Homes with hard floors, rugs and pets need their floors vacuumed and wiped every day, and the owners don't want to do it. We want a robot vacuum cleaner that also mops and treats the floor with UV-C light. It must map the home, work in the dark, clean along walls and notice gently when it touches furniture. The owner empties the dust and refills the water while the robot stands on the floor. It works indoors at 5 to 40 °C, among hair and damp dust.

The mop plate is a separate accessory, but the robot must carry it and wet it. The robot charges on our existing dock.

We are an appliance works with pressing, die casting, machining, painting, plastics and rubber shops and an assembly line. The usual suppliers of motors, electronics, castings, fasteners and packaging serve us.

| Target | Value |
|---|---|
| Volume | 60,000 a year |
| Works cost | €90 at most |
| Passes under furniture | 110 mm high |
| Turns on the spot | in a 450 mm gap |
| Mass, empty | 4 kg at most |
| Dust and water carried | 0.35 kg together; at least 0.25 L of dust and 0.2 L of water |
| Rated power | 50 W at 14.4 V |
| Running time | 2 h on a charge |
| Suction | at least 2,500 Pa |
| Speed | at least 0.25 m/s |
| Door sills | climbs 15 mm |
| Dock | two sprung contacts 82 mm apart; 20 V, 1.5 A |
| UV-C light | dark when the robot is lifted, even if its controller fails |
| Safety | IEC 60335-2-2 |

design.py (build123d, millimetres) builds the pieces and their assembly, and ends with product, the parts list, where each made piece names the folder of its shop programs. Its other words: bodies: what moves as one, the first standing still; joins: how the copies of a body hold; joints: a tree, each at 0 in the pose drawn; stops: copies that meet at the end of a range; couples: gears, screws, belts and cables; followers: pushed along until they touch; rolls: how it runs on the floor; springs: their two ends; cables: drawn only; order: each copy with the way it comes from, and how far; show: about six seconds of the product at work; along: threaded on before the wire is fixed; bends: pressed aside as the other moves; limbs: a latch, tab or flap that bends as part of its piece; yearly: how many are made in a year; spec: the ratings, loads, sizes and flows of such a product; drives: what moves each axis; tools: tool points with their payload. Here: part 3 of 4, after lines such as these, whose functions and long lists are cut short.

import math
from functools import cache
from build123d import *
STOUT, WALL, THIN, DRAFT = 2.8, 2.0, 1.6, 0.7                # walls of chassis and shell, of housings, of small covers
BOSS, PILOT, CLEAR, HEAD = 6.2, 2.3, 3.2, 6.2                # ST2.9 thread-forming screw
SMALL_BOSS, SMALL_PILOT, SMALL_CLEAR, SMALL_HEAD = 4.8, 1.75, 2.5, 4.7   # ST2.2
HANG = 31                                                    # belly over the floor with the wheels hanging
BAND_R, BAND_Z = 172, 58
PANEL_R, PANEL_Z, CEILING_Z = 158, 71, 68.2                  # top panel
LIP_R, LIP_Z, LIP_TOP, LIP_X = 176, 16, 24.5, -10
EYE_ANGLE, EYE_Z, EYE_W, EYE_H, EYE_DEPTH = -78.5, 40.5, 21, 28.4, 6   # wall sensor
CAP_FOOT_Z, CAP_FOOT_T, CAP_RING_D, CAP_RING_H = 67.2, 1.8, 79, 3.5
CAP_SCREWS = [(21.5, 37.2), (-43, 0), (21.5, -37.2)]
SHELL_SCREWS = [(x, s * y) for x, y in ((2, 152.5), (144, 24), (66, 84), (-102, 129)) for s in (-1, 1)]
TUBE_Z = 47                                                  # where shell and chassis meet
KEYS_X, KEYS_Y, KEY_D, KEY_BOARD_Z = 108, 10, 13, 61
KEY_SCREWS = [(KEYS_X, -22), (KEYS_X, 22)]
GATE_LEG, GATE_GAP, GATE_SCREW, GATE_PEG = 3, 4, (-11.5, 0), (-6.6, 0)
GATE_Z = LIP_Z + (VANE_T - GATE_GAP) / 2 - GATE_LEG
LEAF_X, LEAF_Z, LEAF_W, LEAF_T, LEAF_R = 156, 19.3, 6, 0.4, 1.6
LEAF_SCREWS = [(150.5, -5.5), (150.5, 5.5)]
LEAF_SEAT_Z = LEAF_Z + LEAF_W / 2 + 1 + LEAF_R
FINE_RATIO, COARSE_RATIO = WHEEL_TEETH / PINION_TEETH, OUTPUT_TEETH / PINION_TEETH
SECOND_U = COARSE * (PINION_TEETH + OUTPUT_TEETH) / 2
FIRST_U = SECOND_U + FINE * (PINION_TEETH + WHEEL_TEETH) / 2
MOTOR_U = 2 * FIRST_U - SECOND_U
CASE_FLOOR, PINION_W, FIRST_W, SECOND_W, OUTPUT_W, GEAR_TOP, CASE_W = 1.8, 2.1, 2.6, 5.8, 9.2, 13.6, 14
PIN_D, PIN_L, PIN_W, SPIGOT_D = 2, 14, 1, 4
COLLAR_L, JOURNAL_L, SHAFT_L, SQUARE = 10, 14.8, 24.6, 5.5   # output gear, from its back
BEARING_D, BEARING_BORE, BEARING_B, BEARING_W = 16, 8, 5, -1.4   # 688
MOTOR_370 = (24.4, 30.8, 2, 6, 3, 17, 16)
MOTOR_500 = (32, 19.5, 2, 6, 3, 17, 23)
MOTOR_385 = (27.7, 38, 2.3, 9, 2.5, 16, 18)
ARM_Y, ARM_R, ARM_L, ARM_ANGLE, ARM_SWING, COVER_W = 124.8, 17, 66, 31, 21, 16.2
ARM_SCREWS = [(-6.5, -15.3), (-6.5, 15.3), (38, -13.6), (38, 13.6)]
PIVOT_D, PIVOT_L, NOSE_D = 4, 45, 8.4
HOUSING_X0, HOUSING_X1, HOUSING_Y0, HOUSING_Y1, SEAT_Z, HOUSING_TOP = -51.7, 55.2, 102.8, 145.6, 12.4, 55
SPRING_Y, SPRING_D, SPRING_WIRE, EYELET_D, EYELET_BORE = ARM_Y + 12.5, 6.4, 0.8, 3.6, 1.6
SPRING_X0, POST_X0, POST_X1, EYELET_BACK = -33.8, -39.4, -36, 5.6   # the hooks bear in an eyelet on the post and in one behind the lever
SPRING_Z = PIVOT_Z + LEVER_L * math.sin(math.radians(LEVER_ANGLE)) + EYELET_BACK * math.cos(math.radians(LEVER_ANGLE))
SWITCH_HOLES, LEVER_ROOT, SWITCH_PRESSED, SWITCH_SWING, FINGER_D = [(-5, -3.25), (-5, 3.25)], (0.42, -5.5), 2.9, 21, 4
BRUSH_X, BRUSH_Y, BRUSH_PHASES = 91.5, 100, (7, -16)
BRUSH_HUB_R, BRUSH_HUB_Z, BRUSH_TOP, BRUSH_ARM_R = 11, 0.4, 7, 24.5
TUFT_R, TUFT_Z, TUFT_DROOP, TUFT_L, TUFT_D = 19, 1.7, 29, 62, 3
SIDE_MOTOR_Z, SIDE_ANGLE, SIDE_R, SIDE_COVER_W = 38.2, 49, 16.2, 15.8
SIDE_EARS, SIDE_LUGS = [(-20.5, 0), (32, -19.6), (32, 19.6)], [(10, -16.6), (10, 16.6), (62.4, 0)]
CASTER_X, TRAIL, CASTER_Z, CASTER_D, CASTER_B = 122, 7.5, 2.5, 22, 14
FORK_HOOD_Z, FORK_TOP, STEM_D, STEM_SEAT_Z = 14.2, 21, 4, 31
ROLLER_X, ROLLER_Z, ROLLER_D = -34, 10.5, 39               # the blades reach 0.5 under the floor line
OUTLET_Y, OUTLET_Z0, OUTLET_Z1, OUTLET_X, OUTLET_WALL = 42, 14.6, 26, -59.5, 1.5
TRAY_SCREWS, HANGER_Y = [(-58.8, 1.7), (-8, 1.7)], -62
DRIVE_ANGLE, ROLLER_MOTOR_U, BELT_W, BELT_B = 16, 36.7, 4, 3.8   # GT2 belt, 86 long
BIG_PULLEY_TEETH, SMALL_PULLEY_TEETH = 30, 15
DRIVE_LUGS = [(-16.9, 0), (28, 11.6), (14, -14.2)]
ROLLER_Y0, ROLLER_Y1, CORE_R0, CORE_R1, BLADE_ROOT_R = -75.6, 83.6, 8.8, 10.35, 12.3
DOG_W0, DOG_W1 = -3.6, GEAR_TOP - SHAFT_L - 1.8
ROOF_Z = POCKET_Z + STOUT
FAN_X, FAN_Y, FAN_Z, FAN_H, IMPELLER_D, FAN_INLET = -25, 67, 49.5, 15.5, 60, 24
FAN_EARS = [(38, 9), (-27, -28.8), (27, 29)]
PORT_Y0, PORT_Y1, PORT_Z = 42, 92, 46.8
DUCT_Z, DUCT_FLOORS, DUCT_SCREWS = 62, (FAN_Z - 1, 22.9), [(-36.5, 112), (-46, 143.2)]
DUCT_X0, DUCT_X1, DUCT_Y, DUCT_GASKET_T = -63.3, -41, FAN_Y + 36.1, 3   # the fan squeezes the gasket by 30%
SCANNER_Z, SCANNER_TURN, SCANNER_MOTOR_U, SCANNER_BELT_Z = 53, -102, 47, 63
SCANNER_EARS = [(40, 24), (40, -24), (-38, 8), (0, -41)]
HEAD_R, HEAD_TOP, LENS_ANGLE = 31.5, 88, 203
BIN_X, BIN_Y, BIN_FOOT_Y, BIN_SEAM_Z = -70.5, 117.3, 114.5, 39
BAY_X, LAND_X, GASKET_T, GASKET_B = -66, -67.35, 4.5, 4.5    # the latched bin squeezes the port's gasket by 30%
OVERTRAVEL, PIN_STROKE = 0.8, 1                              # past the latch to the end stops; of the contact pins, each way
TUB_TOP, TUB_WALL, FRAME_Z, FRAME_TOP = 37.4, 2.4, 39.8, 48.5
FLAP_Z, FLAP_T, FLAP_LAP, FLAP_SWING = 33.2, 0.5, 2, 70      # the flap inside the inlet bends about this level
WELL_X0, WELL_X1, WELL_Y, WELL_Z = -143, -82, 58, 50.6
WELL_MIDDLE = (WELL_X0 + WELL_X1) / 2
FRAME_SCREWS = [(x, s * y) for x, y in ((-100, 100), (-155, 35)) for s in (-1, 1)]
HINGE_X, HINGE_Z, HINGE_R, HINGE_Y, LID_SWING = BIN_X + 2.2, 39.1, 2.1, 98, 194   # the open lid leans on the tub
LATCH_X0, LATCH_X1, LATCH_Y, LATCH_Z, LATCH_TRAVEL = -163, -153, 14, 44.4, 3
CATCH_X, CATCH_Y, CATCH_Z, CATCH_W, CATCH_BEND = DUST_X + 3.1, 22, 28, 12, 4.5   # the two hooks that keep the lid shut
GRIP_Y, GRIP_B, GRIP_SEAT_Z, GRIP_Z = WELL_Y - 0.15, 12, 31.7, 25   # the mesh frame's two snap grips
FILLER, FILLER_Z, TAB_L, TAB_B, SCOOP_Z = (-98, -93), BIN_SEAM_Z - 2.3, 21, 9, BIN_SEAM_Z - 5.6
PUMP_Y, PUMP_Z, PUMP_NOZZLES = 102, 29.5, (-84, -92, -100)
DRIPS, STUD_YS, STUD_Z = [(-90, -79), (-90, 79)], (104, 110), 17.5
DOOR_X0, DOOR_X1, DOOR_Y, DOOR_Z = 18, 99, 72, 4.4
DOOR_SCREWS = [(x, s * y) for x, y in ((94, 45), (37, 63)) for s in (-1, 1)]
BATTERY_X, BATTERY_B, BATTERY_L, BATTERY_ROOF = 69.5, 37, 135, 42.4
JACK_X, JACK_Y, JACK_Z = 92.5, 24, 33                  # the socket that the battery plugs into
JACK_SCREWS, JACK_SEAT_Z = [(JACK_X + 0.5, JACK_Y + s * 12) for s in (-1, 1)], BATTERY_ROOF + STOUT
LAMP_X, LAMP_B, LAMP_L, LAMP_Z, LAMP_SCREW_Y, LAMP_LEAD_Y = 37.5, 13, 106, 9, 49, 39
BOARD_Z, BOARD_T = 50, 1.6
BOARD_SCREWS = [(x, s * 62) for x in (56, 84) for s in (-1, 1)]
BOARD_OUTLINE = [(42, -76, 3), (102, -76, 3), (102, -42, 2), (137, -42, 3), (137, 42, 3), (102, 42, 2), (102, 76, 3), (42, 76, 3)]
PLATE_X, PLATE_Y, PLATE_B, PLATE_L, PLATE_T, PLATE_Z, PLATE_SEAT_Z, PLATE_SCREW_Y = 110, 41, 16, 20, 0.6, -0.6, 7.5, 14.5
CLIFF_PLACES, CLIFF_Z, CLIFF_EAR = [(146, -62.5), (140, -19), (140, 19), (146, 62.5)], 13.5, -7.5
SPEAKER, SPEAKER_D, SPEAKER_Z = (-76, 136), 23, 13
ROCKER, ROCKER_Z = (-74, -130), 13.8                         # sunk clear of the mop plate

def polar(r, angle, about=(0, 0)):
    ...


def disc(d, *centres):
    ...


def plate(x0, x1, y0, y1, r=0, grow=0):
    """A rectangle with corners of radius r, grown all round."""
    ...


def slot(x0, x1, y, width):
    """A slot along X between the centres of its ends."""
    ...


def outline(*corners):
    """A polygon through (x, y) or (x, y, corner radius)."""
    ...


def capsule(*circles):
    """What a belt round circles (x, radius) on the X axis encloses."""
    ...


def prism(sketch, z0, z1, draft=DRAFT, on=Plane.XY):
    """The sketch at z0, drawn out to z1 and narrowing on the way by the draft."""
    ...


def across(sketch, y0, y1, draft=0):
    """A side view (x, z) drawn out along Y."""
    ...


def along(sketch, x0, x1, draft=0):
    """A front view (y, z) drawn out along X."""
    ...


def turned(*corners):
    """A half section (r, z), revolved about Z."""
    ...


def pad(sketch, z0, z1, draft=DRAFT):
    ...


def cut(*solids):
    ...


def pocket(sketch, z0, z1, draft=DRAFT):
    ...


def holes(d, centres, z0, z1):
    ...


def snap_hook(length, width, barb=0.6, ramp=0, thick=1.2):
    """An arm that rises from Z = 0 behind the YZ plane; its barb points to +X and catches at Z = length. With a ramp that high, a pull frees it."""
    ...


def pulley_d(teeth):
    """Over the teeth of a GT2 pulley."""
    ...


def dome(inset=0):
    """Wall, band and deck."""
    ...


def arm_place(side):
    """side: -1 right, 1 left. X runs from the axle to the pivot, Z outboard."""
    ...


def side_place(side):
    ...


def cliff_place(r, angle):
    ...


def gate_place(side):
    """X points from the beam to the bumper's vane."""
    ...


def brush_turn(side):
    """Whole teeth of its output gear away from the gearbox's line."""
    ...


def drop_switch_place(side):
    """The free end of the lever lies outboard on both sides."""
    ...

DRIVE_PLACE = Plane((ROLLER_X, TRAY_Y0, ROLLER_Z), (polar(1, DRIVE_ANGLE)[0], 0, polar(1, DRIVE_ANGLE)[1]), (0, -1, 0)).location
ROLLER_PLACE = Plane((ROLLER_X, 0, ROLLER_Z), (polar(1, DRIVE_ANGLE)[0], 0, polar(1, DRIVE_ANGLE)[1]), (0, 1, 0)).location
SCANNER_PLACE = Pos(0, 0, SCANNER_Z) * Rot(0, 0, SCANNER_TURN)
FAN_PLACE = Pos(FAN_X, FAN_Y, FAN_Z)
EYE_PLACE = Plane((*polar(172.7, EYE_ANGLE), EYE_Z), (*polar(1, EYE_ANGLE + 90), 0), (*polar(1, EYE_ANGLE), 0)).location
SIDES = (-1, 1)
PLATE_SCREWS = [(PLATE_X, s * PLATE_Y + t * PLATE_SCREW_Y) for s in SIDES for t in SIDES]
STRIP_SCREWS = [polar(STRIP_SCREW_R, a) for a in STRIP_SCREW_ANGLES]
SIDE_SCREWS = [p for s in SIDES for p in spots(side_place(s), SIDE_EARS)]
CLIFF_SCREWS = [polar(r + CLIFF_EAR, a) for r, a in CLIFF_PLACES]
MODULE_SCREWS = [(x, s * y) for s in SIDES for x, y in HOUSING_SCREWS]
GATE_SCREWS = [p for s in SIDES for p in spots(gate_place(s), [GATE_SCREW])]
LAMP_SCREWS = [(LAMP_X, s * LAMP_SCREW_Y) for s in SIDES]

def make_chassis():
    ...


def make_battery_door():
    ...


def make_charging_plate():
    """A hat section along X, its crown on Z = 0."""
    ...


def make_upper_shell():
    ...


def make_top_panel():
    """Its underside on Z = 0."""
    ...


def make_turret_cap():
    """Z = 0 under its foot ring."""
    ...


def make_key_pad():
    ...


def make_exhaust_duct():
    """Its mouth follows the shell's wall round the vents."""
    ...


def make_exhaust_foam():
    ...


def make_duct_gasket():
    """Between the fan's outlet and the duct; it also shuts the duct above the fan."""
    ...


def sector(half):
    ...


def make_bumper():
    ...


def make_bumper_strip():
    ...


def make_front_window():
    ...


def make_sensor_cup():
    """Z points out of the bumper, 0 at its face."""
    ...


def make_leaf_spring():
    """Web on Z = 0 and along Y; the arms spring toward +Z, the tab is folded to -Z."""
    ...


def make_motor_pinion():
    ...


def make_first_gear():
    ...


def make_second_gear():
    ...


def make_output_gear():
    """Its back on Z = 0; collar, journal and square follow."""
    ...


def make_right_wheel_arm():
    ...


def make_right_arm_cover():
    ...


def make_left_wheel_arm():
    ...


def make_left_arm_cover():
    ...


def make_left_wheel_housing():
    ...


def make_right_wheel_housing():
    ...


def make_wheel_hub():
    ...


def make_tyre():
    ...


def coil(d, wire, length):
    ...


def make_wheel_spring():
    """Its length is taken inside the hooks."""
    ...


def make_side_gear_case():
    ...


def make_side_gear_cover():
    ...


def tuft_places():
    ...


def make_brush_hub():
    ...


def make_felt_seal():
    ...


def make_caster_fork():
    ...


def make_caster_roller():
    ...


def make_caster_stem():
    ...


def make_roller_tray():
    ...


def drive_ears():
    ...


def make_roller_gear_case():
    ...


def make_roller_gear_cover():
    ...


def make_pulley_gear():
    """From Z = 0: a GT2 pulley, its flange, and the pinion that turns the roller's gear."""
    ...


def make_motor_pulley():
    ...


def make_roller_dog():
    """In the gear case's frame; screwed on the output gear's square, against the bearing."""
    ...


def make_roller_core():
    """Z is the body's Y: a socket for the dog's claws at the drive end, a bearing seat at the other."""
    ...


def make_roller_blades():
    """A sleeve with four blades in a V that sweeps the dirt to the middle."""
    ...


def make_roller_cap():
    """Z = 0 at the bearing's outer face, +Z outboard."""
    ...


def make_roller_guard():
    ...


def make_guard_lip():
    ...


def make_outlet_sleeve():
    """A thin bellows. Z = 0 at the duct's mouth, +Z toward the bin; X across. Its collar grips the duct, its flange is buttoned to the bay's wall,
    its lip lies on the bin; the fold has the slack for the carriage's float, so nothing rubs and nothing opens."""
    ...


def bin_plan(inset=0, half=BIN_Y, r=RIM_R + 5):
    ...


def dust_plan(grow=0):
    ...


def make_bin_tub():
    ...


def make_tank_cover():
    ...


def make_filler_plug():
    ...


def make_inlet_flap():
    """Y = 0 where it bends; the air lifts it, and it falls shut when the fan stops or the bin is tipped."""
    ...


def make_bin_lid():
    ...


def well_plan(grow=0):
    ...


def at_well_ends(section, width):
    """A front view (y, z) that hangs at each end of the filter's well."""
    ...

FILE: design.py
@cache
def make_filter_frame():
    floor, inset = FRAME_Z + 1.5, THIN + 0.25
    with BuildPart() as frame:
        add(dome(inset) & prism(bin_plan(inset, BIN_Y - 0.3), FRAME_Z, FRAME_TOP))
        pocket(plate(-200, -60, -BIN_Y + 3.7, BIN_Y - 3.7) & disc(2 * 169.2), FRAME_TOP, floor)
        pocket(plate(-200, -160, -LATCH_Y - 2.4, LATCH_Y + 2.4), floor, FRAME_TOP + 1, -1)
        pad(plate(BIN_X - 3, BIN_X - 0.1, PORT_Y0 + 0.4, PORT_Y1 - 0.4), FRAME_Z, floor, 0)   # sill of the port
        pad(well_plan(1.6), FRAME_Z, WELL_Z + 1.4)
        pad(disc(7.6, *FRAME_SCREWS), FRAME_Z, FRAME_Z + 3.7)
        pad(disc(3.2, ((LATCH_X0 + LATCH_X1) / 2, 0)), floor, floor + 2.8, 2)        # seat of the latch's spring
        pocket(well_plan(), FRAME_Z, WELL_Z, 0.55)
        for y0, y1 in ((-WELL_Y + 3, -1.5), (1.5, WELL_Y - 3)):
            pocket(plate(WELL_X0 + 3, WELL_X1 - 3, y0, y1, 3), FRAME_Z, 60, 0)
        holes(SMALL_HEAD, FRAME_SCREWS, 0, FRAME_Z + 2.2)
        holes(SMALL_CLEAR, FRAME_SCREWS, 0, 60)
        add([Pos(CATCH_X, s * CATCH_Y, FRAME_Z) * Rot(0, 180, 0) * snap_hook(FRAME_Z - CATCH_Z - 0.08, CATCH_W, barb=0.8, ramp=0.7, thick=1.5) for s in SIDES])
        lug = outline((WELL_Y + 1.3, FRAME_Z + 0.5), (WELL_Y + 1.4, GRIP_SEAT_Z), (WELL_Y + 0.1, GRIP_SEAT_Z), (WELL_Y + 0.1, GRIP_SEAT_Z - 0.6), (WELL_Y + 1, GRIP_SEAT_Z - 1.6),
                      (WELL_Y + 2.8, GRIP_SEAT_Z - 1.6), (WELL_Y + 3, FRAME_Z + 0.5))
        add(at_well_ends(lug, GRIP_B - 2))                                           # seats of the mesh frame's grips
    return frame.part


@cache
def make_mesh_frame():
    """Its two grips snap over the filter frame's lugs; pinched, they let go and pull the pack out."""
    y, seat = GRIP_Y, GRIP_SEAT_Z + 0.05
    grip = outline((y - 1.4, FRAME_Z + 0.5), (y - 1.2, GRIP_Z), (y - 0.1, GRIP_Z), (y + 0.05, seat), (y + 1.05, seat), (y + 1.05, seat + 0.6), (y + 0.06, seat + 3), (y, FRAME_Z), (y - 0.5, FRAME_Z + 0.5))
    with BuildPart() as grid:
        pad(well_plan(GRIP_Y - WELL_Y), FRAME_Z, FRAME_Z + 4.3, 0.55)
        add(at_well_ends(grip, GRIP_B))
        pocket(well_plan(-1.55), FRAME_Z + 1.2, 50, 0)
        for y0, y1 in ((-WELL_Y + 4, -20.5), (-17.5, 17.5), (20.5, WELL_Y - 4)):
            pocket(plate(WELL_X0 + 4, WELL_X1 - 4, y0, y1, 3), 0, 50, 0)
    return grid.part


def sheet(plan, thickness):
    with BuildPart() as blank:
        pad(plan, 0, thickness, 0)
    return blank.part


@cache
def make_foam_filter():
    return sheet(Pos(-WELL_MIDDLE, 0) * well_plan(-1.6), 3)


@cache
def make_lid_seal():
    return sheet(Pos(-WELL_MIDDLE, 0) * ((dust_plan(1.5) & plate(-200, BIN_X - 2.3, -99, 99)) - (dust_plan(-1.5) & plate(-200, BIN_X - 5.3, -99, 99))), 1.2)


@cache
def make_port_gasket():
    return sheet(plate(-25, 25, -3.5, 3.5, 1.5, GASKET_B) - plate(-25, 25, -3.5, 3.5, 1.5), GASKET_T)


@cache
def make_fan_gasket():
    return sheet(disc(FAN_INLET + 14) - disc(FAN_INLET + 2), 1.5)


@cache
def make_bin_latch():
    """Z = 0 under its thumb ledge, X = 0 at the catching face."""
    deep, top = LATCH_X1 - LATCH_X0, BAND_Z - THIN - LATCH_Z
    with BuildPart() as latch:
        pad(plate(0, deep, -LATCH_Y, LATCH_Y), 0, top, 0.55)
        pad(plate(-12, 1, -LATCH_Y + 2.4, LATCH_Y - 2.4) & disc(2 * 172.3, (-LATCH_X0, 0)), 0, 2.4, 0)
        add(across(outline((0.1, top - 1), (4.5, top - 1), (4.45, top + 1.7), (0.9, top + 4), (0.15, top + 4)), -7, 7) & prism(plate(-2, 8, -6, 6), top - 1, top + 5))
        pocket(plate(1.6, deep - 1.6, -LATCH_Y + 1.6, LATCH_Y - 1.6, 1), 0, top - 1.6, 0.55)
        pad(disc(3.2, (deep / 2, 0)), top - 1.6, top - 4.4, 2)
    return latch.part


LATCH_SPRING_D, LATCH_WIRE, LATCH_SPRING_L = 4.6, 0.45, BAND_Z - 2 * THIN - FRAME_Z - 1.5


@cache
def make_latch_spring():
    return coil(LATCH_SPRING_D, LATCH_WIRE, LATCH_SPRING_L)


def stud_section():
    return [(0, 0.9), (2, 0.9), (2.3, 0.6), (2.3, 0), (1.25, 0), (1.25, -4.7), (1, -5), (0, -5)]


@cache
def make_contact_stud():
    with BuildPart() as stud:
        add(turned(*stud_section()))
    return stud.part


# ================================================================ circuit boards, bare
def board(plan, screws, thickness=BOARD_T):
    with BuildPart() as pcb:
        pad(plan, 0, thickness, 0)
        holes(2.4, screws, 0, thickness)
    return pcb.part


BOARD_X = (BOARD_SCREWS[0][0] + BOARD_SCREWS[-1][0]) / 2
KEY_BOARD = [(-17, -26, 2), (9, -26, 2), (9, 26, 2), (-17, 26, 2)]
LAMP_BOARD = [(s * LAMP_B / 2, t * LAMP_L / 2, 1) for s, t in ((-1, -1), (1, -1), (1, 1), (-1, 1))]


@cache
def make_main_board():
    return board(Pos(-BOARD_X, 0) * outline(*BOARD_OUTLINE), [(x - BOARD_X, y) for x, y in BOARD_SCREWS])


@cache
def make_key_board():
    return board(outline(*KEY_BOARD), [(0, y) for _, y in KEY_SCREWS])


@cache
def make_uv_lamp_board():
    return board(outline(*LAMP_BOARD), [(0, y) for _, y in LAMP_SCREWS])

# ================================================================ bought parts
def cross_recess(top, head):
    pocket(plate(-head / 4, head / 4, -head / 16, head / 16) + plate(-head / 16, head / 16, -head / 4, head / 4), top, top - head / 5, 0)


@cache
def make_tapping_screw(d, length, washer=0):
    head, top = 1.9 * d, 0.83 * d
    with BuildPart() as screw:
        add(turned((0, -length), (0.1 * d, -length), (d / 2, 0.8 * d - length), (d / 2, 0), (head / 2, 0), (head / 2, 0.58 * top), (0.33 * head, top), (0, top)))
        if washer:
            pad(disc(washer), 0, 0.8, 0)
        cross_recess(top, head)
    return screw.part


@cache
def make_machine_screw(d, length, head, top):
    with BuildPart() as screw:
        add(turned((0, -length), (0.38 * d, -length), (d / 2, 0.12 * d - length), (d / 2, 0), (head / 2, 0), (head / 2, 0.45 * top), (0.29 * head, top), (0, top)))
        cross_recess(top, head)
    return screw.part


@cache
def make_dowel(d, length):
    with BuildPart() as dowel:
        pad(disc(d), 0, length, 0)
        chamfer(dowel.edges().filter_by(GeomType.CIRCLE), d / 10)
    return dowel.part


@cache
def make_inner_ring():
    return sheet(disc(10.6) - disc(BEARING_BORE), BEARING_B)


@cache
def make_outer_ring():
    with BuildPart() as ring:
        pad(disc(BEARING_D) - disc(10.8), 0, BEARING_B, 0)
        chamfer(ring.edges().filter_by(GeomType.CIRCLE).group_by(SortBy.RADIUS)[-1], 0.3)
    return ring.part


@cache
def make_e_clip():
    return sheet(disc(7) - disc(3.2) - outline((0, -1.35), (4, -1.6), (4, 1.6), (0, 1.35)), 0.6)


@cache
def make_motor_can(motor):
    """Its face on Z = 0, the shaft toward +Z."""
    can, length, shaft, _, screw, spacing, armature = motor
    with BuildPart() as stator:
        add(turned((0, 0), (can / 2, 0, 0.8), (can / 2, -length, 0.5), (3.2, -length), (3.2, -length - 1.2), (0, -length - 1.2)))
        pad(disc(6.2 if shaft == 2 else 10), 0, 1.5, 0)
        pad(plate(-1, 1, can / 2 - 3.4, can / 2 - 2.9) + plate(-1, 1, 2.9 - can / 2, 3.4 - can / 2), -length, -length - 3, 0)   # terminals
        holes(armature + 0.8, [(0, 0)], -4.5, 2.5 - length)
        holes(shaft + 0.04, [(0, 0)], -50, 5)
        holes(screw, [(0, s * spacing / 2) for s in SIDES], -4, 0)
    return stator.part


def motor_threads(motor):
    d, spacing = motor[4:6]
    return [{"male": False, "d": d, "pitch": 0.5 if d == 3 else 0.45, "from": [0, s * spacing / 2, 0], "to": [0, s * spacing / 2, -4]} for s in SIDES]


@cache
def make_motor_rotor(motor, tail=0):
    _, length, shaft, front, _, _, armature = motor
    with BuildPart() as rotor:
        pad(disc(shaft), front, -length - 1 - tail, 0)
        pad(disc(armature), -5.5, 6 - length, 0)
        pad(disc(5), -4.6, 2.6 - length, 0)                                          # commutator and thrust washers
    return rotor.part


ENCODER_W = -MOTOR_370[1] - 1.4


@cache
def make_encoder_board():
    """Soldered on the motor's terminals; two Hall sensors and a socket."""
    can = MOTOR_370[0]
    with BuildPart() as encoder:
        pad(disc(can - 1), 0, -1.2, 0)
        pad(plate(-8, -6, -3.5, -1) + plate(-8, -6, 1, 3.5), -1.2, -4, 0)
        pad(plate(6.4, 10.4, -4.8, 4.8), -1.2, -5.2, 0)
        holes(7, [(0, 0)], -2, 1)
        pocket(plate(-1, 1, can / 2 - 3.4, can / 2 - 2.9) + plate(-1, 1, 2.9 - can / 2, 3.4 - can / 2), 1, -2, 0)
    return encoder.part


@cache
def make_encoder_magnet():
    return sheet(disc(10.5) - disc(MOTOR_370[2] - 0.04), 2.5)


@cache
def make_microswitch():
    """Lying on its side; the button faces +X."""
    with BuildPart() as switch:
        pad(plate(-6.5, 0, -6.4, 6.4), 0, 5.8, 0)
        pad(plate(0, 0.25, -2.2, -1), 1.4, 4.4, 0)
        pad(Sketch() + [plate(-9.5, -6.5, y - 0.2, y + 0.2) for y in (-5.1, 0, 5.1)], 2.4, 3.4, 0)
        holes(2, SWITCH_HOLES, 0, 6)
    return switch.part


@cache
def make_switch_lever():
    """As pressed; its end is bent to a hump."""
    strip = outline((0.3, -5.5), (0.6, -5.5), (0.45, 3), (0.15, 3))
    hump = (disc(5, (SWITCH_PRESSED - 2.5, 5)) - disc(4.4, (SWITCH_PRESSED - 2.5, 5))) & plate(0.2, 5, 0, 10)
    return sheet(disc(0.8, LEVER_ROOT) + (strip - disc(4.4, (SWITCH_PRESSED - 2.5, 5))) + hump, 4)


@cache
def make_light_gate():
    """Its beam stands on the Z axis; the slot opens to +X, the socket to -X."""
    with BuildPart() as gate:
        pad(plate(-8.5, 2.5, -3.2, 3.2), 0, 2 * GATE_LEG + GATE_GAP, 0)
        pad(slot(GATE_SCREW[0], -8, 0, 5.4), 0, THIN, 0)
        pocket(plate(-5, 3, -4, 4), GATE_LEG, GATE_LEG + GATE_GAP, 0)
        pocket(plate(-9, -6.5, -2.4, 2.4), 5.6, 8.4, 0)
        holes(SMALL_CLEAR, [GATE_SCREW], 0, THIN)
        holes(2, [GATE_PEG], 0, 2.4)
    return gate.part


@cache
def make_tuft():
    with BuildPart() as tuft:
        pad(disc(TUFT_D), 0, 14, 0)
        for x, y in [(0, 0), *[polar(1, a) for a in range(30, 390, 60)]]:
            foot, tip = Pos(x, y, 14) * disc(0.95), Pos(2.1 * x, 3.1 * y, TUFT_L + 1.5 * x * y) * disc(1.6)
            loft([foot.face(), tip.face()], ruled=True)
    return tuft.part


@cache
def make_roller_belt():
    loop = lambda back: capsule((SECOND_U, pulley_d(BIG_PULLEY_TEETH) / 2 + back), (ROLLER_MOTOR_U, pulley_d(SMALL_PULLEY_TEETH) / 2 + back))
    return sheet(loop(0.8) - loop(0.02), BELT_B)


@cache
def make_battery():
    """Eight 18650 cells, two by two by two, in a sleeve with the protection board and a plug that looks up."""
    half = BATTERY_B / 2
    with BuildPart() as pack:
        add(across(plate(-half, half, 0, BATTERY_B + 0.6, 9), -BATTERY_L / 2, BATTERY_L / 2))
        cut(across(disc(8, (-half - 1.5, half), (half + 1.5, half)), -BATTERY_L / 2 + 3, BATTERY_L / 2 - 3))
        pad(plate(half - 2, JACK_X - BATTERY_X + 3, JACK_Y - 5.8, JACK_Y + 5.8), JACK_Z - DOOR_Z - 6, JACK_Z - DOOR_Z, 0)
    return pack.part


@cache
def make_battery_socket():
    """Z = 0 under its flange; the blades reach into the battery's plug"""
    ears = [(x - JACK_X, y - JACK_Y) for x, y in JACK_SCREWS]
    with BuildPart() as socket:
        pad(plate(-3, 3, -5.8, 5.8, 0.6), 0, JACK_Z - JACK_SEAT_Z, 0)
        pad(plate(-3, 3.5, -15, 15, 2), 0, THIN, 0)
        pad(plate(-3, 3, -5.8, 5.8, 0.6), THIN, 3.6, 0)
        holes(SMALL_CLEAR, ears, 0, THIN)
    return socket.part


def scroll(inset=0):
    """The fan's spiral: it winds clockwise to an outlet that blows toward +Y."""
    radius = lambda angle: 32 + (90 - angle) / 60 - inset
    with BuildSketch() as spiral:
        with BuildLine():
            for start in (130, 52.5, -25, -102.5):
                ThreePointArc(*[polar(radius(a), a) for a in (start, start - 38.75, start - 77.5)])
            tongue, far = polar(radius(130), 130), 34 + 2 * bool(inset)
            Polyline(polar(radius(-180), -180), (-radius(-180), far), (tongue[0] + 2.5 - inset, far), (tongue[0] + 2.5 - inset, tongue[1] + 1), tongue)
        make_face()
    return spiral.sketch


@cache
def make_fan_housing():
    with BuildPart() as blower:
        pad(scroll() + disc(63.8), 0, FAN_H, 0)
        pad(disc(34), FAN_H, FAN_H + 2.8, 8)
        for ear in FAN_EARS:
            pad(Rot(0, 0, math.degrees(math.atan2(ear[1], ear[0]))) * slot(30, math.hypot(*ear), 0, 7.6), 0, 2, 0)
        pocket(scroll(1.2) + disc(IMPELLER_D + 1.2), 1.2, FAN_H - 1.2, 0)
        holes(28, [(0, 0)], 5, FAN_H + 1.6)
        holes(FAN_INLET, [(0, 0)], 0, 5)
        pad(disc(19), FAN_H + 1.6, FAN_H - 4, 0)                                     # stator and bearing tube
        holes(3.04, [(0, 0)], 0, FAN_H + 1)
        holes(4.4, [(0, 0)], FAN_H - 0.9, FAN_H + 1)
        holes(CLEAR, FAN_EARS, 0, 3)
    return blower.part


@cache
def make_fan_impeller():
    r = IMPELLER_D / 2
    with BuildPart() as impeller:
        pad(disc(IMPELLER_D) - disc(FAN_INLET), 1.8, 2.6, 0)
        with BuildSketch(Plane.XY.offset(2.6)):
            with PolarLocations(0, 9):
                SlotArc(Edge.make_three_point_arc(polar(13, 0), polar(21, 32), polar(r - 0.8, 52)), 0.9)
        extrude(amount=6)
        pad(disc(IMPELLER_D), 8.6, 9.6, 0)
        pad(disc(24) - disc(19.8), 9.6, FAN_H + 1, 0)                                # magnet ring
        pad(disc(3), 9.6, FAN_H, 0)
        pad(disc(4.2), FAN_H - 0.8, FAN_H + 0.9, 0)
    return impeller.part


SCANNER_TOP, SCANNER_CORD, SCANNER_PULLEY_R, SCANNER_GROOVE_R = 7, 1.5, 3.7, 30.6
SCANNER_BELT_W = SCANNER_BELT_Z - SCANNER_Z


@cache
def make_scanner_base():
    """Z = 0 under its ears; the motor lies toward +X."""
    with BuildPart() as base:
        pad(disc(68), 0, SCANNER_TOP, 0)
        pad(capsule((0, 30), (SCANNER_MOTOR_U, 13.5)), SCANNER_TOP - 2.5, SCANNER_TOP, 0)
        for ear in SCANNER_EARS:
            pad(Rot(0, 0, math.degrees(math.atan2(ear[1], ear[0]))) * slot(30, math.hypot(*ear), 0, 8), 0, 2, 0)
        pad(disc(20), 0, -1.5, 0)
        pad(disc(58) & plate(-30, 24, -30, 30), -1.5, -3, 0)                         # its board and socket
        pad(plate(-8, 4, 20, 26), -3, -7, 0)
        pad(disc(26), SCANNER_TOP, SCANNER_TOP + 7, 0)                               # hub of the head's bearing
        pad(disc(30), SCANNER_TOP + 7, SCANNER_TOP + 9, 0)
        holes(12, [(0, 0)], 2, 20)
        holes(2.4, [(SCANNER_MOTOR_U, 0)], 0, 20)
        holes(CLEAR, SCANNER_EARS, 0, 3)
    return base.part


@cache
def make_scanner_head():
    """The lens looks toward +X."""
    foot, top, belt = SCANNER_TOP + 0.4, HEAD_TOP - SCANNER_Z, SCANNER_BELT_W
    with BuildPart() as head:
        add(turned((13.05, foot), (HEAD_R, foot), (HEAD_R, belt - 1), (SCANNER_GROOVE_R, belt - 1), (SCANNER_GROOVE_R, belt + 1), (HEAD_R, belt + 1), (HEAD_R, top, 1.5), (0, top),
                   (0, SCANNER_TOP + 9.4), (15.3, SCANNER_TOP + 9.4), (15.3, SCANNER_TOP + 6.9), (13.05, SCANNER_TOP + 6.9)))
        cut(along(plate(-8, 8, top - 14.3, top - 3, 3.5), HEAD_R, HEAD_R - 7), Rot(0, 0, -55) * along(disc(6.5, (0, top - 10)), HEAD_R, HEAD_R - 6))
        add(along(disc(8, (0, top - 9.5)), HEAD_R - 7, HEAD_R - 4))                  # lens barrel
    return head.part


@cache
def make_scanner_motor():
    with BuildPart() as motor:
        pad(disc(24.4), 0, -12.3, 0)
        holes(16.6, [(0, 0)], -2, -10)
        holes(2.04, [(0, 0)], -11.3, 0)
    return motor.part


@cache
def make_scanner_pulley():
    """With the motor's shaft and armature; Z = 0 at the motor's face."""
    belt, r = SCANNER_BELT_W - SCANNER_TOP + 2.5, SCANNER_PULLEY_R
    with BuildPart() as rotor:
        add(turned((0, -11.2), (1, -11.2), (1, -9.9), (8, -9.9), (8, -2.1), (1, -2.1), (1, belt - 2), (r + 1, belt - 2), (r + 1, belt - 1), (r, belt - 1), (r, belt + 1),
                   (r + 1, belt + 1), (r + 1, belt + 2), (0, belt + 2)))
    return rotor.part


@cache
def make_scanner_belt():
    path = capsule((0, SCANNER_GROOVE_R + SCANNER_CORD / 2 + 0.02), (SCANNER_MOTOR_U, SCANNER_PULLEY_R + SCANNER_CORD / 2 + 0.02)).face().outer_wire()
    with BuildPart() as belt:
        with BuildSketch(Plane(path @ 0, z_dir=path % 0)):
            Circle(SCANNER_CORD / 2)
        sweep(path=path)
    return belt.part


@cache
def make_cliff_sensor():
    """Z = 0 under its ear, X outward; emitter and receiver look down."""
    with BuildPart() as sensor:
        pad(plate(-3.5, 3.5, -10, 10, 1), 2, -6.4, 0)
        pad(slot(CLIFF_EAR, 0, 0, 5.4), 0, 2, 0)
        pad(disc(4.6, (0, -5), (0, 5)), -6.4, -7.2, 30)
        holes(SMALL_CLEAR, [(CLIFF_EAR, 0)], 0, 3)
    return sensor.part


@cache
def make_wall_sensor():
    with BuildPart() as sensor:
        pad(plate(-9.5, 9.5, -8.5, 5), -EYE_DEPTH - 1.4, -EYE_DEPTH - 4, 0)
        pad(plate(-8.4, 8.4, -7.5, 1.6, 0.8), -EYE_DEPTH - 1.4, -EYE_DEPTH - 0.5, 0)
        pocket(plate(-7, -1.5, -5.5, -0.5, 1) + plate(1.5, 7, -5.5, -0.5, 1), -EYE_DEPTH, -EYE_DEPTH - 0.9, 0)
        pad(plate(5.5, 9.5, -5, 1), -EYE_DEPTH - 4, -EYE_DEPTH - 5.2, 0)              # socket
    return sensor.part


RECEIVER_SOCKET = 33


@cache
def make_receiver_strip():
    """Five infrared receivers on a flexible circuit, taped inside the window."""
    with BuildPart() as strip:
        add((dome(1.8) - dome(2.3)) & prism(sector(48), 35, 45, 0))
        add([Rot(0, 0, a) * prism(plate(168.2, 170.7, -2.5, 2.5), 37, 43, 0) for a in (-44, -22, 0, 22, 44)])
        add(Rot(0, 0, RECEIVER_SOCKET) * prism(plate(168.2, 170.7, -5, 5), 38, 43, 0))
    return strip.part


@cache
def make_speaker():
    with BuildPart() as speaker:
        add(turned((0, 1.8), (4, 1.8), (10, 0.4), (10, 0), (SPEAKER_D / 2, 0), (SPEAKER_D / 2, 2.4), (7, 3.6), (7, 6), (0, 6)))
    return speaker.part


@cache
def make_rocker():
    with BuildPart() as rocker:
        pad(plate(-10.5, 10.5, -7.5, 7.5), 0, 2, 0)
        add(across(outline((-8.3, 2), (8.3, 2), (8.3, 5.1), (-8.3, 3.1)), -5, 5))
        pad(plate(-9.5, 9.5, -6.35, 6.35), 0, -11, 0)
        pad(plate(-3.9, -3.1, -2.4, 2.4) + plate(3.1, 3.9, -2.4, 2.4), -11, -17.1, 0)
    return rocker.part


@cache
def make_contact_block():
    """It holds two spring pins and a Hall sensor; Z = 0 on the bay's wall, +Z toward the bin."""
    with BuildPart() as block:
        pad(plate(-6.5, 6.5, -5, 5, 1), 0, 1.6, 0)
        pad(plate(-4.5, 4.5, -3, 3), 0, -4.5, 0)
        holes(2.06, [(s * (STUD_YS[1] - STUD_YS[0]) / 2, 0) for s in SIDES], -2 - PIN_STROKE, 2)
    return block.part


@cache
def make_contact_pin():
    """Pressed in by half of its stroke."""
    with BuildPart() as plunger:
        pad(disc(2), -2, BAY_X - BIN_X - 0.9, 0)
    return plunger.part


@cache
def make_pump():
    """Along X, with an inlet and two outlets toward -Y."""
    with BuildPart() as pump:
        add(along(plate(-7, 7, -7, 7, 2), -105, -77))
        add(across(disc(3.2, *[(x, 4.5) for x in PUMP_NOZZLES]), -5, -10.5))
        add(across(disc(2.7, *[(x, 4.5) for x in PUMP_NOZZLES]), -10.5, -14))
    return pump.part


@cache
def make_bin_magnet():
    return sheet(disc(4), 2)


@cache
def make_hepa_filter():
    height, length = WELL_Z - FRAME_Z - 4.3, WELL_X1 - WELL_X0
    with BuildPart() as hepa:
        rim = Pos(-WELL_MIDDLE, 0) * well_plan(-0.25)
        pad(rim, 0, height, 0)
        pocket(Pos(-WELL_MIDDLE, 0) * well_plan(-2.2), 0, height, 0)
        folds = [(-WELL_Y + 1 + 3 * k, 0.3 + (height - 1.4) * (k % 2)) for k in range(39)]
        add(along(outline(*folds, *[(y, z + 0.8) for y, z in folds[::-1]]), -length / 2, length / 2) & prism(Pos(-WELL_MIDDLE, 0) * well_plan(-1.2), 0, height, 0))
    return hepa.part


@cache
def make_filter_mesh():
    return sheet(Pos(-WELL_MIDDLE, 0) * well_plan(-1.7), 0.2)


@cache
def make_lamp_window():
    return sheet(plate(-5, 5, -40, 40), 1)


if __name__ == "__main__":
    body, flip = Pos(0, 0, HANG), Rot(180, 0, 0)
    arms, side_drives = [body * arm_place(s) for s in SIDES], [body * side_place(s) for s in SIDES]
    gearboxes = arms + side_drives
    brushes = [body * Pos(BRUSH_X, s * BRUSH_Y) * Rot(0, 0, brush_turn(s) - s * SIDE_ANGLE) for s in SIDES]
    drive, roller, scanner, fan, eye = (body * p for p in (DRIVE_PLACE, ROLLER_PLACE, SCANNER_PLACE, FAN_PLACE, EYE_PLACE))
    caster, well = body * Pos(CASTER_X, 0), body * Pos(WELL_MIDDLE, 0)
    rearward = lambda x, y, z: body * Plane((x, y, z), (0, -1, 0), (-1, 0, 0)).location
    leftward = lambda x, y, z: body * Plane((x, y, z), (-1, 0, 0), (0, 1, 0)).location
    down = lambda screw, points, z, on=body: [on * Pos(*p, z) * screw for p in points]
    up = lambda screw, points, z, on=body: [on * Pos(*p, z) * flip * screw for p in points]
    motor_holes = lambda motor, u: [(u, s * motor[5] / 2) for s in SIDES]
    screw, small_screw = make_tapping_screw(2.9, 9.5), make_tapping_screw(2.2, 6.5)
    m3, m2_5 = make_machine_screw(3, 5, 5.6, 2.4), make_machine_screw(2.5, 5, 5, 2.1)
    pin = make_dowel(PIN_D, PIN_L)
    assembly = Compound(children=[
        body * make_chassis(),  # Chassis-1
        body * make_upper_shell(),  # Upper shell-1
        *up(screw, SHELL_SCREWS, TUBE_Z - WALL),  # Shell screw
        body * Pos(0, 0, PANEL_Z) * make_top_panel(),  # Top panel-1
        body * Pos(0, 0, CAP_FOOT_Z) * make_turret_cap(),  # Turret cap-1
        *down(small_screw, CAP_SCREWS, CAP_FOOT_Z + CAP_FOOT_T),  # Cap screw
        body * Pos(KEYS_X, 0, PANEL_Z) * make_key_pad(),  # Key pad-1
        body * Pos(KEYS_X, 0, KEY_BOARD_Z) * make_key_board(),  # Key board-1
        *up(small_screw, KEY_SCREWS, KEY_BOARD_Z),  # Key board screw
        body * make_exhaust_duct(),  # Exhaust duct-1
        body * Pos(-63.7, 148.7, DUCT_FLOORS[1] + THIN) * Rot(0, 0, 22) * Rot(90, 0, 0) * make_exhaust_foam(),  # Exhaust foam-1
        body * Pos((DUCT_X0 + DUCT_X1) / 2, DUCT_Y, FAN_Z) * Rot(90, 0, 0) * make_duct_gasket(),  # Duct gasket-1
        *up(small_screw, DUCT_SCREWS, DUCT_Z - THIN),  # Duct screw

        body * make_bumper(),  # Bumper-1
        body * make_bumper_strip(),  # Bumper strip-1
        *up(small_screw, STRIP_SCREWS, LIP_Z - THIN),  # Strip screw
        body * make_front_window(),  # Front window-1
        body * make_receiver_strip(),  # Infrared receiver strip-1
        eye * make_sensor_cup(),  # Sensor cup-1
        eye * make_wall_sensor(),  # Wall sensor-1
        body * Plane((LEAF_X, 0, LEAF_Z), (0, 0, 1), (1, 0, 0)).location * make_leaf_spring(),  # Leaf spring-1
        *down(small_screw, LEAF_SCREWS, LEAF_SEAT_Z + LEAF_T),  # Leaf screw
        *[body * gate_place(s) * make_light_gate() for s in SIDES],  # Bumper sensor
        *down(small_screw, GATE_SCREWS, GATE_Z + THIN),  # Bumper sensor screw

        *[box * Pos(MOTOR_U, 0, PINION_W) * make_motor_pinion() for box in gearboxes],  # Motor pinion
        *[box * Pos(FIRST_U, 0, FIRST_W) * make_first_gear() for box in gearboxes],  # First gear
        *[box * Pos(SECOND_U, 0, SECOND_W) * make_second_gear() for box in gearboxes],  # Second gear
        *[arm * Pos(0, 0, GEAR_TOP) * flip * make_output_gear() for arm in arms],  # Output gear
        *[box * Pos(0, 0, OUTPUT_W) * Rot(0, 0, -brush_turn(s)) * make_output_gear() for box, s in zip(side_drives, SIDES)],  # Output gear
        drive * Pos(0, 0, GEAR_TOP) * flip * make_output_gear(),  # Output gear-5
        *[box * Pos(u, 0, PIN_W) * pin for box in gearboxes for u in (FIRST_U, SECOND_U)],  # Gear pin
        drive * Pos(SECOND_U, 0, PIN_W) * pin,  # Gear pin-9
        *[s for box in gearboxes for s in down(m3, motor_holes(MOTOR_370, MOTOR_U), CASE_FLOOR, box)],  # Motor screw
        *[box * Pos(0, 0, BEARING_W) * make_inner_ring() for box in (*arms, drive)],  # Bearing inner ring
        *[box * Pos(0, 0, BEARING_W) * make_outer_ring() for box in (*arms, drive)],  # Bearing outer ring
        roller * Pos(0, 0, ROLLER_Y1 - BEARING_B) * make_inner_ring(),  # Bearing inner ring-4
        roller * Pos(0, 0, ROLLER_Y1 - BEARING_B) * make_outer_ring(),  # Bearing outer ring-4

        body * make_right_wheel_housing(),  # Right wheel housing-1
        body * make_left_wheel_housing(),  # Left wheel housing-1
        *up(screw, MODULE_SCREWS, SEAT_Z - WALL),  # Module screw
        arms[0] * make_right_wheel_arm(),  # Right wheel arm-1
        arms[1] * make_left_wheel_arm(),  # Left wheel arm-1
        arms[0] * make_right_arm_cover(),  # Right arm cover-1
        arms[1] * make_left_arm_cover(),  # Left arm cover-1
        *[s for arm in arms for s in down(small_screw, ARM_SCREWS, CASE_W + 1, arm)],  # Arm screw
        *[arm * Pos(ARM_L, 0, (HOUSING_Y0 + HOUSING_Y1 - PIVOT_L) / 2 - ARM_Y) * make_dowel(PIVOT_D, PIVOT_L) for arm in arms],  # Pivot pin
        *[arm * Pos(MOTOR_U, 0) * make_motor_can(MOTOR_370) for arm in arms],  # Wheel motor
        *[arm * Pos(MOTOR_U, 0) * make_motor_rotor(MOTOR_370, 4.8) for arm in arms],  # Wheel motor rotor
        *[arm * Pos(MOTOR_U, 0, ENCODER_W) * make_encoder_board() for arm in arms],  # Wheel encoder
        *[arm * Pos(MOTOR_U, 0, ENCODER_W - 4.2) * make_encoder_magnet() for arm in arms],  # Encoder magnet
        *[arm * make_wheel_hub() for arm in arms],  # Wheel hub
        *[arm * make_tyre() for arm in arms],  # Tyre
        *[s for arm in arms for s in up(screw, [(0, 0)], GEAR_TOP - SHAFT_L - 1.8, arm)],  # Wheel screw
        *[body * Pos(SPRING_X0, s * SPRING_Y, SPRING_Z) * Rot(0, 90, 0) * make_wheel_spring() for s in SIDES],  # Wheel spring
        *[body * drop_switch_place(s) * make_microswitch() for s in SIDES],  # Drop switch
        *[body * drop_switch_place(s) * Pos(0, 0, 0.9) * make_switch_lever() for s in SIDES],  # Drop switch lever

        *[box * make_side_gear_case() for box in side_drives],  # Side gear case
        *[box * make_side_gear_cover() for box in side_drives],  # Side gear cover
        *[s for box in side_drives for s in down(small_screw, SIDE_LUGS, SIDE_COVER_W, box)],  # Side cover screw
        *down(screw, SIDE_SCREWS, SIDE_MOTOR_Z - CASE_W),  # Side drive screw
        *[box * Pos(MOTOR_U, 0) * make_motor_can(MOTOR_500) for box in side_drives],  # Brush motor
        *[box * Pos(MOTOR_U, 0) * make_motor_rotor(MOTOR_500) for box in side_drives],  # Brush motor rotor
        *[body * Pos(BRUSH_X, s * BRUSH_Y, BRUSH_TOP + 1 + WALL) * make_felt_seal() for s in SIDES],  # Felt seal
        *[brush * make_brush_hub() for brush in brushes],  # Brush hub
        *[brush * place * make_tuft() for brush in brushes for place in tuft_places()],  # Tuft
        *[s for brush in brushes for s in up(screw, [(0, 0)], SIDE_MOTOR_Z - OUTPUT_W - SHAFT_L - 1.5, brush)],  # Brush screw

        caster * make_caster_fork(),  # Caster fork-1
        caster * Pos(0, 0, FORK_HOOD_Z) * make_caster_stem(),  # Caster stem-1
        caster * Pos(0, 0, STEM_SEAT_Z + 0.12) * make_e_clip(),  # Stem clip-1
        leftward(CASTER_X - TRAIL, 0, CASTER_Z) * make_caster_roller(),  # Caster roller-1
        leftward(CASTER_X - TRAIL, -12, CASTER_Z) * make_dowel(3, 24),  # Caster pin-1

        body * make_roller_tray(),  # Roller tray-1
        *down(make_tapping_screw(2.9, 6.5, 10), [(ROLLER_X, HANGER_Y)], ROOF_Z + 0.05),  # Hanger screw
        rearward(OUTLET_X, 0, 0) * make_outlet_sleeve(),  # Outlet sleeve-1
        body * make_roller_guard(),  # Roller guard-1
        body * make_guard_lip(),  # Guard lip-1
        drive * make_roller_dog(),  # Roller dog-1
        *up(screw, [(0, 0)], DOG_W1, drive),  # Dog screw
        roller * make_roller_core(),  # Roller core-1
        roller * make_roller_blades(),  # Roller blades-1
        leftward(ROLLER_X, ROLLER_Y1, ROLLER_Z) * make_roller_cap(),  # Roller cap-1
        drive * make_roller_gear_case(),  # Roller gear case-1
        *down(screw, drive_ears(), CASE_FLOOR, drive),  # Tray screw
        drive * make_roller_gear_cover(),  # Roller gear cover-1
        *down(small_screw, DRIVE_LUGS, SIDE_COVER_W, drive),  # Roller cover screw
        drive * Pos(ROLLER_MOTOR_U, 0) * make_motor_can(MOTOR_385),  # Roller motor-1
        drive * Pos(ROLLER_MOTOR_U, 0) * make_motor_rotor(MOTOR_385),  # Roller motor rotor-1
        *down(m2_5, motor_holes(MOTOR_385, ROLLER_MOTOR_U), CASE_FLOOR, drive),  # Roller motor screw
        drive * Pos(ROLLER_MOTOR_U, 0, BELT_W) * make_motor_pulley(),  # Motor pulley-1
        drive * Pos(SECOND_U, 0, BELT_W) * make_pulley_gear(),  # Pulley gear-1
        drive * Pos(0, 0, BELT_W + 0.15) * make_roller_belt(),  # Roller belt-1

        fan * make_fan_housing(),  # Fan housing-1
        fan * make_fan_impeller(),  # Fan impeller-1
        *down(screw, FAN_EARS, 2, fan),  # Fan screw
        body * Pos(FAN_X, FAN_Y, PORT_Z + THIN) * make_fan_gasket(),  # Fan gasket-1
        rearward(LAND_X, (PORT_Y0 + PORT_Y1) / 2, FRAME_TOP - 3.7) * make_port_gasket(),  # Port gasket-1
        scanner * make_scanner_base(),  # Scanner base-1
        scanner * Rot(0, 0, LENS_ANGLE - SCANNER_TURN) * make_scanner_head(),  # Scanner head-1
        scanner * Pos(SCANNER_MOTOR_U, 0, SCANNER_TOP - 2.5) * make_scanner_motor(),  # Scanner motor-1
        scanner * Pos(SCANNER_MOTOR_U, 0, SCANNER_TOP - 2.5) * make_scanner_pulley(),  # Scanner motor rotor-1
        scanner * Pos(0, 0, SCANNER_BELT_W) * make_scanner_belt(),  # Scanner belt-1
        *down(screw, SCANNER_EARS, 2, scanner),  # Scanner screw

        body * make_bin_tub(),  # Bin tub-1
        body * make_tank_cover(),  # Tank cover-1
        body * Pos(*FILLER, FILLER_Z) * make_filler_plug(),  # Filler plug-1
        rearward(BIN_X - TUB_WALL - 0.05, 0, FLAP_Z) * Rot(-DRAFT, 0, 0) * make_inlet_flap(),  # Inlet flap-1
        body * Pos(0, PUMP_Y, PUMP_Z) * make_pump(),  # Water pump-1
        *[rearward(BIN_X, y, STUD_Z) * flip * make_contact_stud() for y in STUD_YS],  # Contact stud
        rearward(BIN_X - TUB_WALL - 0.22, sum(STUD_YS) / 2, STUD_Z + 4.5) * make_bin_magnet(),  # Bin magnet-1
        well * Pos(0, 0, BIN_SEAM_Z) * make_lid_seal(),  # Lid seal-1
        *[leftward(HINGE_X, y, HINGE_Z) * pin for y in (-HINGE_Y - PIN_L, HINGE_Y)],  # Hinge pin
        body * make_bin_lid(),  # Bin lid-1
        body * make_filter_frame(),  # Filter frame-1
        *up(small_screw, FRAME_SCREWS, FRAME_Z + 2.2),  # Frame screw
        well * Pos(0, 0, FRAME_Z + 4.3) * make_hepa_filter(),  # HEPA filter-1
        well * Pos(0, 0, FRAME_Z + 1.4) * make_foam_filter(),  # Foam filter-1
        well * Pos(0, 0, FRAME_Z + 1.2) * make_filter_mesh(),  # Filter mesh-1
        body * make_mesh_frame(),  # Mesh frame-1
        body * Pos(LATCH_X0, 0, LATCH_Z) * make_bin_latch(),  # Bin latch-1

        body * Pos((LATCH_X0 + LATCH_X1) / 2, 0, FRAME_Z + 1.5) * make_latch_spring(),  # Latch spring-1
        rearward(BAY_X, sum(STUD_YS) / 2, STUD_Z) * make_contact_block(),  # Bin contact block-1
        *[rearward(BAY_X, y, STUD_Z) * make_contact_pin() for y in STUD_YS],  # Bin contact pin

        body * Pos(BATTERY_X, 0, DOOR_Z) * make_battery(),  # Battery-1
        body * Pos(JACK_X, JACK_Y, JACK_SEAT_Z) * make_battery_socket(),  # Battery socket-1
        *down(small_screw, JACK_SCREWS, JACK_SEAT_Z + THIN),  # Socket screw
        body * make_battery_door(),  # Battery door-1
        *up(screw, DOOR_SCREWS, 2.8),  # Door screw
        body * Pos(LAMP_X, 0, 1.2) * make_lamp_window(),  # Lamp window-1
        body * Pos(LAMP_X, 0, LAMP_Z) * Rot(0, 180, 0) * make_uv_lamp_board(),  # UV lamp board-1
        *up(small_screw, LAMP_SCREWS, LAMP_Z - BOARD_T),  # Lamp screw
        body * Pos(BOARD_X, 0, BOARD_Z) * make_main_board(),  # Main board-1
        *down(small_screw, BOARD_SCREWS, BOARD_Z + BOARD_T),  # Board screw
        *[body * Pos(PLATE_X, s * PLATE_Y, PLATE_Z) * Rot(0, 0, 90) * make_charging_plate() for s in SIDES],  # Charging plate
        *down(small_screw, PLATE_SCREWS, PLATE_SEAT_Z + PLATE_T),  # Plate screw
        *[body * cliff_place(*place) * make_cliff_sensor() for place in CLIFF_PLACES],  # Cliff sensor
        *down(small_screw, CLIFF_SCREWS, CLIFF_Z + 2),  # Cliff screw
        body * Pos(*SPEAKER, SPEAKER_Z) * make_speaker(),  # Speaker-1
        body * Pos(*ROCKER, ROCKER_Z) * flip * make_rocker(),  # Power switch-1
    ])


# ================================================================ parts list
BLACK, GLOSS, TEAL, GREY, WHITE = "#26282b plastic", "#1b1c1f plastic", "#0a8fae plastic", "#55585c plastic", "white plastic"
RUBBER = "black rubber"


def made(material, finish, *names, **more):
    return {name: {"folder": name.lower().replace(" ", "_"), "material": material, "finish": finish, **more} for name in names}


def stock(size, *names, **more):
    return {name: {"bought": size, **more} for name in names}


def unit(name, *parts):
    """A unit that is sold as such. Parts: (piece, material, finish, grams) and what else is to say of it."""
    return {part: {"bought": name, "material": material, "finish": finish, "grams": grams, **dict(*more)} for part, material, finish, grams, *more in parts}


def can_motor(name, rating, motor, can_grams, rotor_grams):
    return unit(rating, (name, "steel", "zinc steel", can_grams, {"threads": motor_threads(motor)}), (name + " rotor", "steel", "steel", rotor_grams))


PIECES = {
    **made("PC-ABS V0", BLACK, "Chassis"),
    **made("PC-ABS", BLACK, "Upper shell", "Bumper", "Bumper strip", "Sensor cup"),
    **made("ABS", BLACK, "Exhaust duct", "Roller tray", "Roller guard"),
    **made("PA6-GF30 V0", BLACK, "Battery door"),
    **made("PC", GLOSS, "Top panel"),
    **made("PC", "#0c0c10 plastic", "Front window"),
    **made("PC-ABS", "silver paint", "Turret cap"),
    **made("PC", "clear", "Bin tub", "Tank cover", "Bin lid"),
    **made("ABS", TEAL, "Filter frame", "Mesh frame", "Roller core"),
    **made("acetal (POM)", TEAL, "Bin latch", "Caster fork"),
    **made("PA6-GF30", BLACK, "Left wheel housing", "Right wheel housing", "Left wheel arm", "Right wheel arm", "Left arm cover", "Right arm cover", "Wheel hub",
           "Side gear case", "Roller gear case"),
    **made("PA6-GF30", WHITE, "Output gear"),                                        # its teeth see 49 MPa with a wheel stalled
    **made("PA6", BLACK, "Caster roller"),
    **made("acetal (POM)", WHITE, "Motor pinion", "Second gear", "Pulley gear", "Motor pulley", "Roller dog"),
    **made("PA6", WHITE, "First gear"),
    **made("acetal (POM)", BLACK, "Side gear cover", "Roller gear cover", "Roller cap"),
    **made("TPU", RUBBER, "Tyre"),
    **made("TPU", TEAL, "Brush hub"),
    **made("TPE", GREY, "Roller blades"),
    **made("TPE", RUBBER, "Guard lip"),
    **made("silicone", "clear", "Key pad"),
    **made("silicone", RUBBER, "Filler plug"),
    **made("silicone", RUBBER, "Outlet sleeve", flexible=True),
    **made("rubber EPDM", RUBBER, "Inlet flap"),
    **made("foam", "black foam", "Exhaust foam", "Foam filter", "Port gasket", "Duct gasket", "Fan gasket", "Lid seal"),
    **made("felt", "grey felt", "Felt seal"),
    **made("stainless spring steel 301", "stainless steel", "Leaf spring", flexible=True),
    **made("brass C260", "nickel", "Charging plate", "Contact stud"),
    **made("cold-heading steel C10C", "zinc steel", "Caster stem"),
    **made("spring steel", "steel", "Wheel spring"),
    **made("stainless steel 304", "stainless steel", "Latch spring"),
    **made("FR4", "green", "Main board", "Key board", "UV lamp board"),

    **stock("TAPPING 2.9x9.5", "Shell screw", "Module screw", "Wheel screw", "Side drive screw", "Brush screw", "Tray screw", "Fan screw", "Scanner screw", "Door screw",
            "Dog screw", finish="blackened steel"),
    **stock("TAPPING 2.2x6.5", "Cap screw", "Key board screw", "Duct screw", "Strip screw", "Leaf screw", "Arm screw", "Side cover screw", "Roller cover screw",
            "Frame screw", "Lamp screw", "Board screw", "Plate screw", "Cliff screw", "Socket screw", "Bumper sensor screw", finish="blackened steel"),
    **stock("ISO7045 M3x5", "Motor screw"),                                          # both sizes with a locking patch
    **stock("ISO7045 M2.5x5", "Roller motor screw"),
    **stock("ISO2338 2x14", "Gear pin", "Hinge pin"),
    **unit("steel pin 4 x 45, knurled at one end", ("Pivot pin", "steel", "steel", 4.4)),
    **unit("steel pin 3 x 24, knurled at one end", ("Caster pin", "steel", "steel", 1.3)),
    **stock("DIN6799 3.2", "Stem clip"),
    **stock("BEARING 688", "Bearing inner ring", "Bearing outer ring"),
    **stock("SWITCH rocker", "Power switch"),
    **unit("washer-head screw for plastics 2.9 x 6.5, washer 10", ("Hanger screw", "steel", "zinc steel", 0.9,
           {"threads": [{"male": True, "d": 2.9, "pitch": -1.1, "from": [0, 0, 0], "to": [0, 0, -6.5]}]})),
    **can_motor("Wheel motor", "DC motor RK-370 14.4 V 4 W 6000 rpm, knurled shaft, rear shaft", MOTOR_370, 33, 19),
    **can_motor("Brush motor", "DC motor RF-500 14.4 V 1.5 W 8500 rpm, knurled shaft, with PTC", MOTOR_500, 30, 17),
    **can_motor("Roller motor", "DC motor RS-385 14.4 V 10 W 9500 rpm, knurled shaft, with PTC", MOTOR_385, 56, 29),
    **unit("Hall encoder for 370 motors, 2 channels 3.3 V", ("Wheel encoder", "FR4", "green", 2), ("Encoder magnet", "ferrite", BLACK, 1)),
    **unit("brushless fan motor 14.4 V 32 W 3000 Pa with driver, impeller and scroll", ("Fan housing", "PBT-GF30", BLACK, 115), ("Fan impeller", "PBT-GF30", WHITE, 42)),
    **unit("laser distance scanner 5 V 1.5 W 360 degrees 5 Hz, class 1, with motor and belt", ("Scanner base", "ABS", BLACK, 76), ("Scanner head", "ABS", BLACK, 78),
           ("Scanner motor", "steel", "zinc steel", 15), ("Scanner motor rotor", "steel", BLACK, 8), ("Scanner belt", "rubber NBR", RUBBER, 0.6)),
    **unit("lithium-ion battery 14.4 V 5200 mAh 4S2P with protection and thermistor", ("Battery", "PVC", "#2b62b0 plastic", 400)),
    **unit("blade socket for battery packs, 5 ways 5 A each", ("Battery socket", "PBT-GF30", BLACK, 2.5)),
    **unit("slotted light gate sensor 3.3 V, gap 4, with ear and socket", ("Bumper sensor", "PC", BLACK, 1)),
    **unit("lever microswitch D2F-01L30 30 V 0.1 A", ("Drop switch", "PBT-GF30", BLACK, 0.5), ("Drop switch lever", "stainless steel 304", "stainless steel", 0.1)),
    **unit("infrared cliff sensor 3.3 V", ("Cliff sensor", "PC", "#0c0c10 plastic", 2.5)),
    **unit("infrared wall distance sensor 3.3 V", ("Wall sensor", "PC", "#0c0c10 plastic", 2)),
    **unit("flexible strip of five infrared receivers 38 kHz 3.3 V", ("Infrared receiver strip", "PET", BLACK, 4, {"flexible": True})),
    **unit("speaker 23 mm 8 ohm 1 W", ("Speaker", "steel", BLACK, 6)),
    **unit("spring-pin connector, 2 pins 1 A, with Hall sensor", ("Bin contact block", "PA6", BLACK, 1), ("Bin contact pin", "brass C360", "nickel", 0.1)),
    **unit("diaphragm dosing pump 5 V 0.6 W, two outlets", ("Water pump", "ABS", WHITE, 16)),
    **unit("neodymium magnet N35 4 x 2, nickel plated", ("Bin magnet", "steel", "nickel", 0.2)),
    **unit("GT2 timing belt 86 x 4", ("Roller belt", "rubber CR", RUBBER, 0.5)),
    **unit("nylon bristle bundle 3 x 62", ("Tuft", "PA6", BLACK, 0.4, {"flexible": True})),
    **unit("pleated HEPA filter H11 116 x 61 x 6.5 with sealing edge", ("HEPA filter", "card", "white paper", 9)),
    **unit("nylon filter gauze 100 um", ("Filter mesh", "fabric", "white fabric", 0.5)),
    **unit("quartz glass 80 x 10 x 1", ("Lamp window", "glass", "clear", 1.8))}


def each(name, *numbers):
    """Copies by number; a single pair (first, last) stands for the run between."""
    return [f"{name}-{k}" for n in numbers for k in (range(n[0], n[1] + 1) if isinstance(n, tuple) else [n])]


def one(*names, n=1):
    return [f"{name}-{n}" for name in names]


def batch(name, size, n):
    """The n-th lot of size copies."""
    return each(name, (size * (n - 1) + 1, size * n))


def at(x, y, z):
    """A point of the body, as it lies over the floor."""
    return [round(x, 2), round(y, 2), round(z + HANG, 2)]


def on(place, *point):
    return at(*(place * Pos(*point)).position)


# ================================================================ what moves
X, Y, Z = [1, 0, 0], [0, 1, 0], [0, 0, 1]
REAR, RIGHT, DOWN = [-1, 0, 0], [0, -1, 0], [0, 0, -1]
HANDS = ((1, -1, "right"), (2, 1, "left"))                   # copy number, side, name
BIN_TRAVEL = 220
BODIES, JOINTS, COUPLES, STOPS, SPRINGS, DRIVES, JOINS, FOLLOWERS = {"body": ["Chassis-1"]}, [], [], [], [], [], [], []


def hinge(name, carrier, copies, point, axis, **more):
    BODIES[name] = copies
    JOINTS.append({"name": name, "type": "hinge", "on": carrier, "moves": name, "at": point, "axis": axis, **more})


def slide(name, carrier, copies, point, axis, travel, back=0, **more):
    hinge(name, carrier, copies, point, axis, type="slide", range=[-back, travel], **more)


def stops(joint, *ends):
    STOPS.extend({"joint": joint, "at": value, "between": pair} for value, *pair in ends)


def gear_train(name, carrier, place, axis, n, rotor):
    """Three spur stages between the joint of that name and its motor; n is the number of the gearbox."""
    stages = ((" second gear", SECOND_U, one("Second gear", n=n), COARSE_RATIO), (" first gear", FIRST_U, one("First gear", n=n), FINE_RATIO),
              (" rotor", MOTOR_U, one("Motor pinion", n=n) + rotor, FINE_RATIO))
    last, last_gear = name, f"Output gear-{n}"
    for suffix, u, copies, ratio in stages:
        hinge(name + suffix, carrier, copies, on(place, u, 0, SECOND_W), axis)
        COUPLES.append({"follows": name + suffix, "drive": last, "ratio": -ratio, "between": [copies[0], last_gear]})
        last, last_gear = name + suffix, copies[0]
    JOINS.append([f"Motor pinion-{n}", rotor[0], "press"])
